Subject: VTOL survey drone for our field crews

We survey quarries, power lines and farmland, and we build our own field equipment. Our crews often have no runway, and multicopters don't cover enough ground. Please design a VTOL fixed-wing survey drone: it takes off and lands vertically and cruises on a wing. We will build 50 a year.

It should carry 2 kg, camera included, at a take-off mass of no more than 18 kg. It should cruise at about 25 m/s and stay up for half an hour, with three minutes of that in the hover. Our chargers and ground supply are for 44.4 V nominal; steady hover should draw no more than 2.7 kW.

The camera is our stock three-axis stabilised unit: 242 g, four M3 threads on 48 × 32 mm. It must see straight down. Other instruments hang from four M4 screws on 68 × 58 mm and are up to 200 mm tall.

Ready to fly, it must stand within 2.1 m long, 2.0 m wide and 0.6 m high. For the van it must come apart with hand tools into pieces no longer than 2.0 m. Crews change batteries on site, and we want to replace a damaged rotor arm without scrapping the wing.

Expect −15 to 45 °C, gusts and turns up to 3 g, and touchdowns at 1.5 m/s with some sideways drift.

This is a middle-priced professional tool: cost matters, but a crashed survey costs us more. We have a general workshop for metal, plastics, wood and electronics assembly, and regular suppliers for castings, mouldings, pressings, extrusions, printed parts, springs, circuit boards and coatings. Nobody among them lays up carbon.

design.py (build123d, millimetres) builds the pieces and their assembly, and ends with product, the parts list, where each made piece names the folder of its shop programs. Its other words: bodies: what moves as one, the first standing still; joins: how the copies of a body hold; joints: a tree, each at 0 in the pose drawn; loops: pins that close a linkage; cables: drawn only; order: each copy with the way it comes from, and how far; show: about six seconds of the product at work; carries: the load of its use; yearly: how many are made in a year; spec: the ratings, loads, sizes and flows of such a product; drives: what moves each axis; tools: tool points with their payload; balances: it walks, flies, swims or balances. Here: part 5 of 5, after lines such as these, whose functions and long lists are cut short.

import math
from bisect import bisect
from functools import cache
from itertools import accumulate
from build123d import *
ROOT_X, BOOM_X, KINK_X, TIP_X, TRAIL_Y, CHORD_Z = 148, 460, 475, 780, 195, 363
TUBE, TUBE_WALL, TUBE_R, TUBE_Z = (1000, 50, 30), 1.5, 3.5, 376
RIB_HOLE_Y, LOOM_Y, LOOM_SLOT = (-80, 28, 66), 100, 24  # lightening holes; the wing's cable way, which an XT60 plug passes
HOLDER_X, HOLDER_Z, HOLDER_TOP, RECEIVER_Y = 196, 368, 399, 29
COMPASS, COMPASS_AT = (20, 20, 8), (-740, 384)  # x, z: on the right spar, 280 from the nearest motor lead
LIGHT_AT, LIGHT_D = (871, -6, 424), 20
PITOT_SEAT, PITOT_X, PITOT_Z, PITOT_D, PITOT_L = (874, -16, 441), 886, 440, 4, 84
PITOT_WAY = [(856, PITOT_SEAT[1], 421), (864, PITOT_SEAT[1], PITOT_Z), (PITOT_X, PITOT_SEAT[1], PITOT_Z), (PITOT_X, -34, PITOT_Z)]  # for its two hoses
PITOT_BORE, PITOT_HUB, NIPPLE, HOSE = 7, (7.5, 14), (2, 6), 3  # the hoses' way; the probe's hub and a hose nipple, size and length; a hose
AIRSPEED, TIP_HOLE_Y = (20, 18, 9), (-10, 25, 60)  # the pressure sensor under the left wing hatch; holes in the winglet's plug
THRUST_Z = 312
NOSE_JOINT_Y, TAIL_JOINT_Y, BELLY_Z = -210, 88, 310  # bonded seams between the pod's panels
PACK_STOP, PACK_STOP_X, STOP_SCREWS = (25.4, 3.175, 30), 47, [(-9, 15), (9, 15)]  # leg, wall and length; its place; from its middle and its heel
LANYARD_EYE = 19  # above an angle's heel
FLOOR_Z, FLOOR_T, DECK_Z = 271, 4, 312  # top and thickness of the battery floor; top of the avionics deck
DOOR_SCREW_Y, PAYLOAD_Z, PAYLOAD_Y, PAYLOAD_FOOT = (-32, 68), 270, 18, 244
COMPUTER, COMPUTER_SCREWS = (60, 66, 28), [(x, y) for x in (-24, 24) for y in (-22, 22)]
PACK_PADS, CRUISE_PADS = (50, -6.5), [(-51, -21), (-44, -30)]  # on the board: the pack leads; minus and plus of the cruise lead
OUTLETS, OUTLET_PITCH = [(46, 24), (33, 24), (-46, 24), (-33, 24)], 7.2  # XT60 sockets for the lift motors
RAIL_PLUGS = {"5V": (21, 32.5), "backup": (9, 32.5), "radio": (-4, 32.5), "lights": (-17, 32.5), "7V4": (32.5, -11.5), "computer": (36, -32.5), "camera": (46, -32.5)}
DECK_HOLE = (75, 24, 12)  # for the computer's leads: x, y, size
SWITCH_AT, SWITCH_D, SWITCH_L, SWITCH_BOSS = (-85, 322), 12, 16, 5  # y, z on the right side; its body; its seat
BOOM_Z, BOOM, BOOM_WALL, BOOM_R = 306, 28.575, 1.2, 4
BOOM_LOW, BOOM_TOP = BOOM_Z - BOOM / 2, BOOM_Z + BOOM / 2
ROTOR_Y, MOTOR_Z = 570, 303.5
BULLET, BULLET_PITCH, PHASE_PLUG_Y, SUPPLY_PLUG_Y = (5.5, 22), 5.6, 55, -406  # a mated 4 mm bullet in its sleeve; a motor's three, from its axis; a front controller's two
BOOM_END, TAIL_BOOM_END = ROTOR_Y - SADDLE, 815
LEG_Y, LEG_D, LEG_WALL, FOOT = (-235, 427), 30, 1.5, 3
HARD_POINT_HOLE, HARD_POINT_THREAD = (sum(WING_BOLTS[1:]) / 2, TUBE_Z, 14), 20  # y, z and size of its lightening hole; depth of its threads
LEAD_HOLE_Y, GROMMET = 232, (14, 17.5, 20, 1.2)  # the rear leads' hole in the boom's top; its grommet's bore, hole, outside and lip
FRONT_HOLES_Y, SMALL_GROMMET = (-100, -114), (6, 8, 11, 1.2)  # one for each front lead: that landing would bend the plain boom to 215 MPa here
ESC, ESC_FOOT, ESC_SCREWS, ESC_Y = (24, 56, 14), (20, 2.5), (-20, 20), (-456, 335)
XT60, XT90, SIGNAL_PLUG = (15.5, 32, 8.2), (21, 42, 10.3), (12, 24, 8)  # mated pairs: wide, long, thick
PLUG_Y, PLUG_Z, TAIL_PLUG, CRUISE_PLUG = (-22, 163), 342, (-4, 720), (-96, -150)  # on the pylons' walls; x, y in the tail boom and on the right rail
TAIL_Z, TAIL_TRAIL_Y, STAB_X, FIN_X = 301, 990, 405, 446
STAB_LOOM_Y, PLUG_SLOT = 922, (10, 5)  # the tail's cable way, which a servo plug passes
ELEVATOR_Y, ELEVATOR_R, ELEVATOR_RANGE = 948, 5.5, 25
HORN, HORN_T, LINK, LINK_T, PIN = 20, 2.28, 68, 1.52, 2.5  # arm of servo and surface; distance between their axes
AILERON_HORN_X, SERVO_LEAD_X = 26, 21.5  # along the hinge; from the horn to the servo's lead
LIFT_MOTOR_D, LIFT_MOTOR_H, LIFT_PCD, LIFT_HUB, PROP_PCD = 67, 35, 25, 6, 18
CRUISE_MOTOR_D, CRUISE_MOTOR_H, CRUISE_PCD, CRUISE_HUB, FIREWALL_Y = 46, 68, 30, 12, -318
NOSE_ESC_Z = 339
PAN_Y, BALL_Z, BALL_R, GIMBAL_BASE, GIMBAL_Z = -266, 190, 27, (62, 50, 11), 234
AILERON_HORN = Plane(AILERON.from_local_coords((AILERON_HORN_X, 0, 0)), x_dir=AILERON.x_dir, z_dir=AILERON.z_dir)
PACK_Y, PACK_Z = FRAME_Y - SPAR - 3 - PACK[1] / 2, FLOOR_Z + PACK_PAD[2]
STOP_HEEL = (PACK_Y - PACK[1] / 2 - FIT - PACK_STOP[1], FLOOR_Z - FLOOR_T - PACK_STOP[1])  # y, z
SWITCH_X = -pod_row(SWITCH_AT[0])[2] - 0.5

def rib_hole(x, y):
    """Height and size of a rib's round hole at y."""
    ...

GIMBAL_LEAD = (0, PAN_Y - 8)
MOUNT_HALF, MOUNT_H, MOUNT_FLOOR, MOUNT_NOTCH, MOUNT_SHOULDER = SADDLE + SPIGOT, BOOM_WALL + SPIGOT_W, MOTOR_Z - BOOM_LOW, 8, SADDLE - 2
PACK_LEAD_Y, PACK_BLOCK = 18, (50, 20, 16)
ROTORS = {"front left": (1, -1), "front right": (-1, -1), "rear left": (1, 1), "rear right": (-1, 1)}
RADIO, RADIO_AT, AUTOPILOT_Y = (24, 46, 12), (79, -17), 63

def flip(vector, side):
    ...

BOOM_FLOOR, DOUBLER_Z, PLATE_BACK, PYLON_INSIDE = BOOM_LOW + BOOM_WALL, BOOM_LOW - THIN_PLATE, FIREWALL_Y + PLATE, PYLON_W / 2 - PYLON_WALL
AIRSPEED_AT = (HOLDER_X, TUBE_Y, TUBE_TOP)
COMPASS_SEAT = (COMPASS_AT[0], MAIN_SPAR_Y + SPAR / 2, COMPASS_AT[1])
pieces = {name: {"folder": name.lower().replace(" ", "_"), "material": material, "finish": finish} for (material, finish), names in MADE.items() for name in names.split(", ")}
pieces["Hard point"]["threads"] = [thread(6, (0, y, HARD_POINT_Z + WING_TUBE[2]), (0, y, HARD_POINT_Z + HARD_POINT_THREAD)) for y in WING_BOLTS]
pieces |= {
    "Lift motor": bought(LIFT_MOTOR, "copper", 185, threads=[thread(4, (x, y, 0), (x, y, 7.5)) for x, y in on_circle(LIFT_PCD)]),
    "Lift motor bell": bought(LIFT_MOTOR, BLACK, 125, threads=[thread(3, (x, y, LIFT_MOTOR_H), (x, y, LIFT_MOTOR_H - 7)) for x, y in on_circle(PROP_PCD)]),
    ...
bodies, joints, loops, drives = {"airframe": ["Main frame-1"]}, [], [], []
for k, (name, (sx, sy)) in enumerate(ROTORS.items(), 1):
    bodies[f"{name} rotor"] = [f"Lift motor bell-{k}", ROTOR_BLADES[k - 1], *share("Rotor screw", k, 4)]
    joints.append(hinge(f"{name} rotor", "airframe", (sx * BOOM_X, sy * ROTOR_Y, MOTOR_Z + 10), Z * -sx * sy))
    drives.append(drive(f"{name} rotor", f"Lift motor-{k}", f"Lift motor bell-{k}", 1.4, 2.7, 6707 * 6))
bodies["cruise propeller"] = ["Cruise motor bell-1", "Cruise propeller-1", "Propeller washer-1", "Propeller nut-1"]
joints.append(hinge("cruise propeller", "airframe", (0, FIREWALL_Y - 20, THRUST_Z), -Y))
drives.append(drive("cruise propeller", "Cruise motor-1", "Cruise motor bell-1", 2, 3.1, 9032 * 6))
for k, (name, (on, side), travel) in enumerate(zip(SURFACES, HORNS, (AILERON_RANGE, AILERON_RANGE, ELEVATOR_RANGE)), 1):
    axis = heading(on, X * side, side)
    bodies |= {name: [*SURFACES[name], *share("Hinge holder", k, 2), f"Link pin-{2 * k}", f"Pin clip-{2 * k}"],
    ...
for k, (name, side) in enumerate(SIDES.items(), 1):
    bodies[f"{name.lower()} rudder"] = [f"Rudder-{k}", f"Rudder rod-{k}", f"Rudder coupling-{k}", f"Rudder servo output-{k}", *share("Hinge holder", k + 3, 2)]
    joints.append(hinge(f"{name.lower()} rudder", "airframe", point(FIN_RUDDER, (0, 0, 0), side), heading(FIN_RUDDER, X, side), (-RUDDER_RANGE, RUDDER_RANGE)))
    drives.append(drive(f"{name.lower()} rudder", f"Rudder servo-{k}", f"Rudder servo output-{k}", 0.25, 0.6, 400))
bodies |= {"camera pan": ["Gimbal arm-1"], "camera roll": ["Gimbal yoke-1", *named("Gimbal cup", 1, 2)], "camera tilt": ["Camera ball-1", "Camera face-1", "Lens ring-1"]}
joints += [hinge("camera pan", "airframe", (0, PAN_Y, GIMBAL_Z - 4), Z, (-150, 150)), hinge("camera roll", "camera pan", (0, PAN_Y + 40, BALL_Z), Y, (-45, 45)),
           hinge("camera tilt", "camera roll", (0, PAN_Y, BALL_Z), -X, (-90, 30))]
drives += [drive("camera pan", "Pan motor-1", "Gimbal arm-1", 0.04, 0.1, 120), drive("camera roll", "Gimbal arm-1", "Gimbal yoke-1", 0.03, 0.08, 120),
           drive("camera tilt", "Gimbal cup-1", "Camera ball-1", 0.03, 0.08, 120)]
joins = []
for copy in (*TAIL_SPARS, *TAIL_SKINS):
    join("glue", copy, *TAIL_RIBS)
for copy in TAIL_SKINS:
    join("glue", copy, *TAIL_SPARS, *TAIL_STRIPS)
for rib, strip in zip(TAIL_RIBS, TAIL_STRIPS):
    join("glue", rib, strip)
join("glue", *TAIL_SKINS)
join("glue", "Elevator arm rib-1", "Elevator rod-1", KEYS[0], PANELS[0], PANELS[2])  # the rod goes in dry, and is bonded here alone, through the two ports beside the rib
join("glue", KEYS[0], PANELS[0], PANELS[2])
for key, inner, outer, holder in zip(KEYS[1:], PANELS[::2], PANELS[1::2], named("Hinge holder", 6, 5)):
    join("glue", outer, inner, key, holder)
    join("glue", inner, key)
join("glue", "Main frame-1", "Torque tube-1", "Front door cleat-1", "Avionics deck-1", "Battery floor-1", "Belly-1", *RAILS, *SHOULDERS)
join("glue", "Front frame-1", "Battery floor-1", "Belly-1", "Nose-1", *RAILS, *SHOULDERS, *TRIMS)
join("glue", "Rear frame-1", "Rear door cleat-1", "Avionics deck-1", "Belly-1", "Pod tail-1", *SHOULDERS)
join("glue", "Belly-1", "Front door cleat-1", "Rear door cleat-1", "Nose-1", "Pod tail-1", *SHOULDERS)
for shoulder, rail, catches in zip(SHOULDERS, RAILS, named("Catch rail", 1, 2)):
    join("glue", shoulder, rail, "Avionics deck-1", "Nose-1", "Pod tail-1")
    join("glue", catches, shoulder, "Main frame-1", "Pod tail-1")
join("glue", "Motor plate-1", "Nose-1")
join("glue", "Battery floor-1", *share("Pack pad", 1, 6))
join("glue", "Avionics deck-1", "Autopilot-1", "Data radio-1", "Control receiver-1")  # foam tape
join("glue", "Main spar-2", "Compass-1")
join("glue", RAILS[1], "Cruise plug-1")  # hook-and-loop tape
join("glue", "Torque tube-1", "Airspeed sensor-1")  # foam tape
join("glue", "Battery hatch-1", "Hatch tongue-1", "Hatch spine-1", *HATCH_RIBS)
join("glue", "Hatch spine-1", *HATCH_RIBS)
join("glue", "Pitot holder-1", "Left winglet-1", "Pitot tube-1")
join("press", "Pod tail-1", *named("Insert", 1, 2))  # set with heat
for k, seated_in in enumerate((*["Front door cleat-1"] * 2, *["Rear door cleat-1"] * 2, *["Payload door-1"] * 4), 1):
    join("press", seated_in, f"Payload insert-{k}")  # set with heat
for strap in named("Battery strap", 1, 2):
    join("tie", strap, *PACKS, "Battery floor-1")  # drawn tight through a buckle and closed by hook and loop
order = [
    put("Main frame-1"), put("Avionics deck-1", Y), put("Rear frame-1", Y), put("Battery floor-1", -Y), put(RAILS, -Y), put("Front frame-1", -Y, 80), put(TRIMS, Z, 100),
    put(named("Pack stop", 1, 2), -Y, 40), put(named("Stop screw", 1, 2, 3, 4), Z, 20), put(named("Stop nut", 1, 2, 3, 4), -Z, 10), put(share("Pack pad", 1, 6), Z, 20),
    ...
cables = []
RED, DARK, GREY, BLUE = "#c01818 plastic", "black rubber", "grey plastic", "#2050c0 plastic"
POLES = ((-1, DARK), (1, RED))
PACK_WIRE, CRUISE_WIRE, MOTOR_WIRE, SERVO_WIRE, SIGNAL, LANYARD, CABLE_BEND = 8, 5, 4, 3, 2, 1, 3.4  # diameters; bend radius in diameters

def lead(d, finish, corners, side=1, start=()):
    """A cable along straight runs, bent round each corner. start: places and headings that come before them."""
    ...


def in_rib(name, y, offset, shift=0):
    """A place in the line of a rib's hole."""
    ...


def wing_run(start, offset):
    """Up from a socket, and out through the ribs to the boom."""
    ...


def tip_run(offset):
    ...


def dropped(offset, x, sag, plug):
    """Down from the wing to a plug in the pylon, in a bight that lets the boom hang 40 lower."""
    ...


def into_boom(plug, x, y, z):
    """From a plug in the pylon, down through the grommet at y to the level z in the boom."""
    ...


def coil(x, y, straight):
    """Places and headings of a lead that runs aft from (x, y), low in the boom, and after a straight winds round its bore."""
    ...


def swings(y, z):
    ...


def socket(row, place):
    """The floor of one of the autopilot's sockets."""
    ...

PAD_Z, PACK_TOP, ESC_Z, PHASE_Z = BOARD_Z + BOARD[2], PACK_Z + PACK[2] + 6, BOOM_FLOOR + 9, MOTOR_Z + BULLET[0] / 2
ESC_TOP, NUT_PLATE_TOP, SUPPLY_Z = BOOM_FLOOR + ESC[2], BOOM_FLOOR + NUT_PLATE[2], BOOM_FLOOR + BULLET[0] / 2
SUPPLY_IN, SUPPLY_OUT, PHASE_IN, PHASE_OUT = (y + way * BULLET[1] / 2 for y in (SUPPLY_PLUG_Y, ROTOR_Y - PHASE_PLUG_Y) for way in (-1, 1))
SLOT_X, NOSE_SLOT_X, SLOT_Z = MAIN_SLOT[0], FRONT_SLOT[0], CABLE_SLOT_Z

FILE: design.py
(FRONT_ESC, FRONT_ESC_IN), (REAR_ESC_IN, REAR_ESC) = ((y - ESC[1] / 2, y + ESC[1] / 2) for y in ESC_Y)
POWER_X, SIGNAL_X = BOOM_X + PYLON_INSIDE - XT60[2] / 2, BOOM_X - PYLON_INSIDE + SIGNAL_PLUG[2] / 2
SIGNAL_IN, SIGNAL_OUT, TAIL_IN, TAIL_OUT = (y + way * SIGNAL_PLUG[1] / 2 for y in (PLUG_Y[1], TAIL_PLUG[1]) for way in (-1, 1))
BLOCK_Y, ABOVE = PACK_Y + PACK_LEAD_Y, 5.6  # the thin leads lie that far from the middle of the wing's loom
lead(PACK_WIRE, RED, [(28, BLOCK_Y + 10, PACK_TOP), (28, BLOCK_Y + 40, PACK_TOP), (-28, BLOCK_Y + 40, PACK_TOP), (-28, BLOCK_Y + 10, PACK_TOP)])
for side, pole in ((1, RED), (-1, DARK)):
    lead(PACK_WIRE, pole, [(63, BLOCK_Y, PACK_TOP), (SLOT_X, BLOCK_Y, PACK_TOP), (SLOT_X, -70, SLOT_Z + 9), (SLOT_X, -26, SLOT_Z + 9), (56, -9, SLOT_Z + 10), (*PACK_PADS, PAD_Z)], side)

    # Lift motors: the lower pair of the loom goes forward, the upper pair aft.
    for (outlet_x, outlet_y), plug_y, aft in zip(OUTLETS, PLUG_Y, (-1, 1)):
        for way, colour in POLES:
            offset, z = (2.3 * way, 2.2 * aft), PLUG_Z + way * aft * OUTLET_PITCH / 2
            lead(MOTOR_WIRE, colour, [*wing_run((outlet_x, outlet_y + way * OUTLET_PITCH / 2, PAD_Z), offset),
                                      *dropped(offset, BOOM_X + 5.2 + 2.2 * aft, BOOM_TOP + 4 + 2.5 * way * aft, (POWER_X, plug_y - aft * XT60[1] / 2, z))], side)
    for (way, colour), hole_y in zip(POLES, FRONT_HOLES_Y[::-1]):
        x, high, low, z = BOOM_X + 1.4 - 2.1 * way, PLUG_Z + way * OUTLET_PITCH / 2, BOOM_Z - 4.5 - 2.5 * way, PLUG_Z - way * OUTLET_PITCH / 2
        lead(MOTOR_WIRE, colour, [*into_boom((POWER_X, PLUG_Y[1] + XT60[1] / 2, high), x, LEAD_HOLE_Y, ESC_Z), (x, REAR_ESC_IN, ESC_Z)], side)
        x, turns = BOOM_X + way * BULLET_PITCH / 2, coil(way * BULLET_PITCH / 2, SUPPLY_OUT, 3 - 1.5 * way)
        top = turns[-1][0]
        lead(MOTOR_WIRE, colour, [(top.X, LEG_Y[0] + 40, top.Z), (top.X, -150, low), (BOOM_X, hole_y, low), (BOOM_X, hole_y, BOOM_TOP + 8), (POWER_X, -85, z),
                                  (POWER_X, PLUG_Y[0] - XT60[1] / 2, z)], side, turns)
        lead(MOTOR_WIRE, colour, [(x, FRONT_ESC_IN, SUPPLY_Z + 2), (x, FRONT_ESC_IN + 3, SUPPLY_Z + 2), (x, SUPPLY_IN - 3, SUPPLY_Z), (x, SUPPLY_IN, SUPPLY_Z)], side)
    for k in (-1, 0, 1):
        x, z = BOOM_X + k * BULLET_PITCH, ESC_TOP - 2.2
        lead(MOTOR_WIRE, DARK, [(x, FRONT_ESC, z), (x, FRONT_ESC - 4, z), (x, 8 - PHASE_IN, PHASE_Z), (x, -PHASE_IN, PHASE_Z)], side)
        lead(MOTOR_WIRE, DARK, [(x, REAR_ESC, z), (x, REAR_ESC + 9, z), *swings(REAR_ESC + 28, NUT_PLATE_TOP + 6.6 - 4.2 * k), (x, PHASE_IN - 14, PHASE_Z), (x, PHASE_IN, PHASE_Z)], side)
        for aft in (-1, 1):
            lead(MOTOR_WIRE, DARK, [(x, aft * PHASE_OUT, PHASE_Z), (x, aft * (ROTOR_Y - math.sqrt((LIFT_PCD / 2 + 7) ** 2 - (k * BULLET_PITCH) ** 2)), PHASE_Z)], side)
    lead(SIGNAL, BLUE, [*wing_run(socket(2, 0), (ABOVE, 0)), *dropped((ABOVE, 0), BOOM_X - 1, BOOM_TOP + 8, (SIGNAL_X, SIGNAL_IN, PLUG_Z - 3))], side)
    lead(SIGNAL, BLUE, [*into_boom((SIGNAL_X, SIGNAL_OUT, PLUG_Z - 3), BOOM_X - 4, LEAD_HOLE_Y - 2.5, ESC_Z), (BOOM_X - 4, REAR_ESC_IN, ESC_Z)], side)
    turns = coil(7.5, FRONT_ESC_IN, SUPPLY_OUT - FRONT_ESC_IN)
    top = turns[-1][0]
    lead(SIGNAL, BLUE, [(top.X, LEG_Y[0] + 40, top.Z), (BOOM_X - 10, -150, ESC_Z), (BOOM_X - 10, REAR_ESC_IN, ESC_Z)], side, turns)

    # Wing: aileron servo, light and satellite receiver
    inlet = AILERON_HORN.from_local_coords((SERVO_LEAD_X, 8 - LINK, -2))
    lead(SIGNAL, GREY, [*wing_run(socket(0, 1), (-ABOVE, 0)), in_rib("Outer boom", LOOM_Y, (-4.5, 0), 10), (inlet.X, LOOM_Y - 4.5, inlet.Z), inlet], side)
    x, y = RAIL_PLUGS["lights"]
    lead(SIGNAL, GREY, [*wing_run((side * x + 1.1, y, PAD_Z), (1.1, ABOVE)), *tip_run((1.1, 4.6)), (840, 40, 392), (853, LIGHT_AT[1], 406), (857, *LIGHT_AT[1:]), LIGHT_AT], side)
    level = HOLDER_Z + 6
    lead(SIGNAL, BLUE, [socket(0, 3), (*socket(0, 3)[:2], 345), (75, 40, level), (110, RECEIVER_Y, level), (HOLDER_X - 24, RECEIVER_Y, level)], side)

    # Tail: under the boom's roof, through the groove of the rear motor mount to the tail plug, and on in a fold that lets the tail come 100 back
    for k in range(2 if side > 0 else 1):
        way = 1 - 2 * k
        below, x, lane, over, groove = (1.1 * way, -5.2), BOOM_X + 1.2 * way, BOOM_X - 10 + 1.2 * way, BOOM_TOP - 3.3, MOTOR_Z - 1.8
        pole_x, pole_z, fold = x + TAIL_PLUG[0], BOOM_FLOOR + SIGNAL_PLUG[2] / 2 + 1.2 * way, 2 * CABLE_BEND * SIGNAL + 0.2
        lead(SIGNAL, GREY, [*wing_run(socket(2, 3 - k), below), *dropped(below, BOOM_X - 4, BOOM_TOP + 8 + 1.2 * way, (SIGNAL_X, SIGNAL_IN, PLUG_Z + 1.5 + 1.5 * way))], side)
        lead(SIGNAL, GREY, [*into_boom((SIGNAL_X, SIGNAL_OUT, PLUG_Z + 1.5 + 1.5 * way), BOOM_X - 4, LEAD_HOLE_Y + 1.2 + 1.2 * way, ESC_TOP + 3 + 1.1 * way),
                            (lane, REAR_ESC_IN, over), (lane, LEG_Y[1] + 30, over), (lane, LEG_Y[1] + 43, NUT_PLATE_TOP + 1.2), (lane, LEG_Y[1] + 53, NUT_PLATE_TOP + 1.2),
                            (x, ROTOR_Y - MOUNT_HALF - 4, groove), (x, ROTOR_Y + MOUNT_HALF + 10, groove),
                            (pole_x, TAIL_IN - 15, pole_z), (pole_x, TAIL_IN, pole_z)], side)
        far, near, wide, high = TAIL_BOOM_END - 8, TAIL_OUT + 4, pole_x + fold, pole_z + fold
        run = [(pole_x, TAIL_OUT, pole_z), (pole_x, far, pole_z), (wide, far, pole_z), (wide, near, pole_z), (wide, near, high), (wide, near + 20, high),
               (x, TAIL_BOOM_END - 10, BOOM_Z), (x, TAIL_BOOM_END + 15, BOOM_Z)]
        rudder = [(FIN_X + 1, 912, BOOM_Z + 4), (FIN_X + 1, 933, BOOM_Z + 4)]
        elevator = [(446, 900, 310), (440, STAB_LOOM_Y, 311), (432, STAB_LOOM_Y, 306), (420, STAB_LOOM_Y, 302), (STAB_X, STAB_LOOM_Y, TAIL_Z),
                    (SERVO_LEAD_X, STAB_LOOM_Y, TAIL_Z - 1), (SERVO_LEAD_X, ELEVATOR_Y + 8 - LINK, TAIL_Z - 1)]
        lead(SIGNAL, GREY, run + (elevator if k else rudder), side)

# The compass on the right; the airspeed sensor and its hoses on the left
x, y, z = flip(COMPASS_SEAT, -1)
lead(SIGNAL, BLUE, [*wing_run(socket(1, 0), (-1.1, ABOVE)), *tip_run((-1.1, 4.6))[:-1], (x, 60, z), (x, y + COMPASS[2], z)], -1)
x, y, z = Vector(AIRSPEED_AT) + Vector(0, AIRSPEED[1] / 2, AIRSPEED[2] / 2)
lead(SIGNAL, BLUE, [socket(1, 0), (*socket(1, 0)[:2], 356), (75, 40, 380), (ROOT_X + 5, 24, 382), (x - 7, 8, z - 3), (x - 7, y + 4, z), (x - 7, y, z)])
for way in (1, -1):
    level = [(x, y + NIPPLE[1], z), (x, 14, z), (x + 28, 16, z - 8), in_rib("Hatch", RIB_HOLE_Y[1], (0, 0), 8), in_rib("Middle", RIB_HOLE_Y[1], (0, 0)),
             (BOOM_X - 25, *HARD_POINT_HOLE[:2]), (BOOM_X + 14, HARD_POINT_HOLE[0], TUBE_Z + 2), (BOOM_X + 34, RIB_HOLE_Y[1] + 4, TUBE_Z + 7),
             in_rib("Aileron", RIB_HOLE_Y[1], (0, 0)), (TIP_X + 15, TIP_HOLE_Y[1], rib_hole(TIP_X, TIP_HOLE_Y[1])[0])]
    rising = [(834, 0, 390), (850, PITOT_SEAT[1], 406.5), PITOT_WAY[1]]
    lead(HOSE, "white plastic", [Vector(at) + Vector(-lean, 0, 1) * way * HOSE / 2 for run, lean in ((level, 0), (rising, 2 / 3), (PITOT_WAY[2:], 0)) for at in run])

# Nose: the cruise motor's supply on the right, the camera's leads on the left
NOSE_ESC_Y, NOSE_ESC_X = PLATE_BACK + 7, ESC[1] / 2
for (way, colour), (x, y) in zip(POLES, CRUISE_PADS):
    lane, pole_x, pole_z, inlet = -SLOT_X + 2 + way * 2.7, CRUISE_PLUG[0] + way * 5.5, DECK_Z + XT90[2] / 2, NOSE_ESC_Z + way * 2.7
    lead(CRUISE_WIRE, colour, [(x, y, PAD_Z), (x - 7, y - 1, SLOT_Z + 1), (lane, y - 4, SLOT_Z - 2), (lane, -95, SLOT_Z - 5),
                               (pole_x, CRUISE_PLUG[1] + XT90[1] / 2 + 6, pole_z), (pole_x, CRUISE_PLUG[1] + XT90[1] / 2, pole_z)])
    lane = -NOSE_SLOT_X + way * 2.7
    lead(CRUISE_WIRE, colour, [(pole_x, CRUISE_PLUG[1] - XT90[1] / 2, pole_z), (pole_x, CRUISE_PLUG[1] - XT90[1] / 2 - 6, pole_z),
                               (lane, NOSE_JOINT_Y + 10, SLOT_Z - 4), (lane, NOSE_JOINT_Y - 10, SLOT_Z - 4), (lane + 12, -268, SLOT_Z - 4),
                               (lane + 44, NOSE_ESC_Y, inlet), (-NOSE_ESC_X, NOSE_ESC_Y, inlet)])
lead(SIGNAL, BLUE, [socket(0, 2), (*socket(0, 2)[:2], 338), (86, 10, 334), (SLOT_X + 7, -30, SLOT_Z + 3), (SLOT_X + 7, -60, SLOT_Z + 3),
                    (NOSE_SLOT_X, NOSE_JOINT_Y - 10, SLOT_Z + 3), (81, -266, SLOT_Z + 3), (48, NOSE_ESC_Y + 5, NOSE_ESC_Z), (NOSE_ESC_X, NOSE_ESC_Y + 5, NOSE_ESC_Z)], -1)
for k, foot in ((-1, 19), (0, 20), (1, 13)):
    x, y, low, high = 43 + 3 * k, PLATE_BACK + ESC[2], THRUST_Z - 6 + 5.1 * k, NOSE_ESC_Z + 5.1 * k
    lead(CRUISE_WIRE, DARK, [(x - 19, y, high), (x - 19, y + 18, high), (x, y + 18, low), (x, FIREWALL_Y - 5, low), (foot, FIREWALL_Y - 5, low)])
# A lanyard catches the camera if its dampers tear
lead(LANYARD, "steel", [(3, GIMBAL_LEAD[1], GIMBAL_Z + GIMBAL_BASE[2]), (3, GIMBAL_LEAD[1], STOP_HEEL[1] + LANYARD_EYE),
                        (PACK_STOP_X, GIMBAL_LEAD[1], STOP_HEEL[1] + LANYARD_EYE), (PACK_STOP_X, STOP_HEEL[0], STOP_HEEL[1] + LANYARD_EYE)])


def to_computer(k):
    """Down through the deck and round a hairpin that lets the payload door come 100 down."""
    x, y, z = DECK_HOLE[0] + (2.2 if k % 2 else -2.2), DECK_HOLE[1] + (2.2 if k // 2 else -2.2), 296 - 4 * k
    return [(x, y, SLOT_Z + 3 * k), (x, y, z), (x, -38, z), (x - 16, -38, z), (x - 16, y, z), (COMPUTER[0] / 2, y, z)]


CAMERA_SUPPLY = [(*RAIL_PLUGS["camera"], PAD_Z), (*RAIL_PLUGS["camera"], SLOT_Z + 3), (SLOT_X - 3, -32, SLOT_Z - 2)]
CAMERA_VIDEO = [*to_computer(1)[::-1], (SLOT_X + 2, 5, SLOT_Z - 1), (SLOT_X, -32, SLOT_Z - 2)]
for k, start in enumerate((CAMERA_SUPPLY, CAMERA_VIDEO)):
    lane, x, y = start[-1][0], GIMBAL_LEAD[0], GIMBAL_LEAD[1] + 1.2 - 2.4 * k
    lead(SIGNAL, (DARK, BLUE)[k], [*start, (lane, -60, SLOT_Z - 2), (lane + 5, NOSE_JOINT_Y - 10, SLOT_Z - 4), (82 + 2.5 * k, -265, 310),
                                   (55, y, 272 + 2.5 * k), (x, y, 272 + 2.5 * k), (x, y, GIMBAL_Z + GIMBAL_BASE[2])])

# Deck: the low rails, the radios, the switch and the computer
for rail, end, size, z in (("5V", socket(0, 0), SIGNAL, 350), ("backup", socket(1, 2), SIGNAL, 354), ("7V4", tuple(flip(socket(0, 0), -1)), SERVO_WIRE, 358),
                           ("radio", (RADIO_AT[0] - 2, RADIO_AT[1] + 8, DECK_Z + RADIO[2]), SIGNAL, 358)):
    lead(size, RED, [(*RAIL_PLUGS[rail], PAD_Z), (*RAIL_PLUGS[rail], z), (*end[:2], z), end])
lead(SIGNAL, RED, [(*RAIL_PLUGS["computer"], PAD_Z), (*RAIL_PLUGS["computer"], 345), (42, 8, 345), *to_computer(0)])
lead(SIGNAL, BLUE, [socket(1, 3), (*socket(1, 3)[:2], 337), *to_computer(2)])
RADIO_END = RADIO_AT[1] + RADIO[1] / 2
lead(SIGNAL, BLUE, [(RADIO_AT[0] - 2, RADIO_END - 4, DECK_Z + RADIO[2]), (RADIO_AT[0] - 2, RADIO_END - 4, SLOT_Z + 9), *to_computer(3)])
for side, end in ((1, RADIO[1] / 2), (-1, 18)):
    lead(SIGNAL, GREY, [socket(2, 1), (*socket(2, 1)[:2], 331), (62, 56, 331), (RADIO_AT[0] + 5, 28, DECK_Z + 5), (RADIO_AT[0] + 5, RADIO_AT[1] + end, DECK_Z + 5)], side)
lead(SIGNAL, GREY, [socket(1, 3), (*socket(1, 3)[:2], 334), (72, 34, 334), (SLOT_X, 0, 326), (SLOT_X, -30, SLOT_Z - 9), (SLOT_X, *SWITCH_AT), (-SWITCH_X - SWITCH_L, *SWITCH_AT)], -1)


LIFTING = [f"{name} rotor" for name in ROTORS]
product = {
    "name": "VTOL fixed-wing survey drone",
    "yearly": 50,
    "pieces": pieces, "bodies": bodies, "joins": joins, "joints": joints, "loops": loops, "drives": drives, "cables": cables, "order": order,
    "balances": True,
    "tools": [{"on": "Payload door-1", "at": [0, PAYLOAD_Y, PAYLOAD_FOOT], "payload_kg": 2}],  # the 2 kg include the camera; all of it is put on the door's four inserts
    "carries": [{"on": ["Payload door-1"], "newtons": 59}, {"on": ["Gimbal base-1"], "newtons": 8}],  # the payload and the camera at 3 g
    "show": [
        {"move": {"left aileron servo": 20, "right aileron servo": -20, "elevator servo": 25, "left rudder": 25, "right rudder": 25}, "seconds": 0.7},
        {"move": {"left aileron servo": -20, "right aileron servo": 20, "elevator servo": -25, "left rudder": -25, "right rudder": -25}, "seconds": 0.8},
        {"move": {"left aileron servo": 0, "right aileron servo": 0, "elevator servo": 0, "left rudder": 0, "right rudder": 0, **dict.fromkeys(LIFTING, 1080)}, "seconds": 1.5, "steady": True},
        {"move": {**dict.fromkeys(LIFTING, 1800), "cruise propeller": 720, "camera pan": 100, "camera tilt": -60, "camera roll": 25}, "seconds": 1.2, "steady": True},
        {"move": {"cruise propeller": 2160, "camera pan": -100, "camera tilt": -90, "camera roll": -25, "elevator servo": -8}, "seconds": 1.8, "steady": True},
    ],
    # estimated, with packs and camera
    "spec": {"grams": 15650, "volts": 44.4, "watts": 2700, "run_hours": 0.5},
}
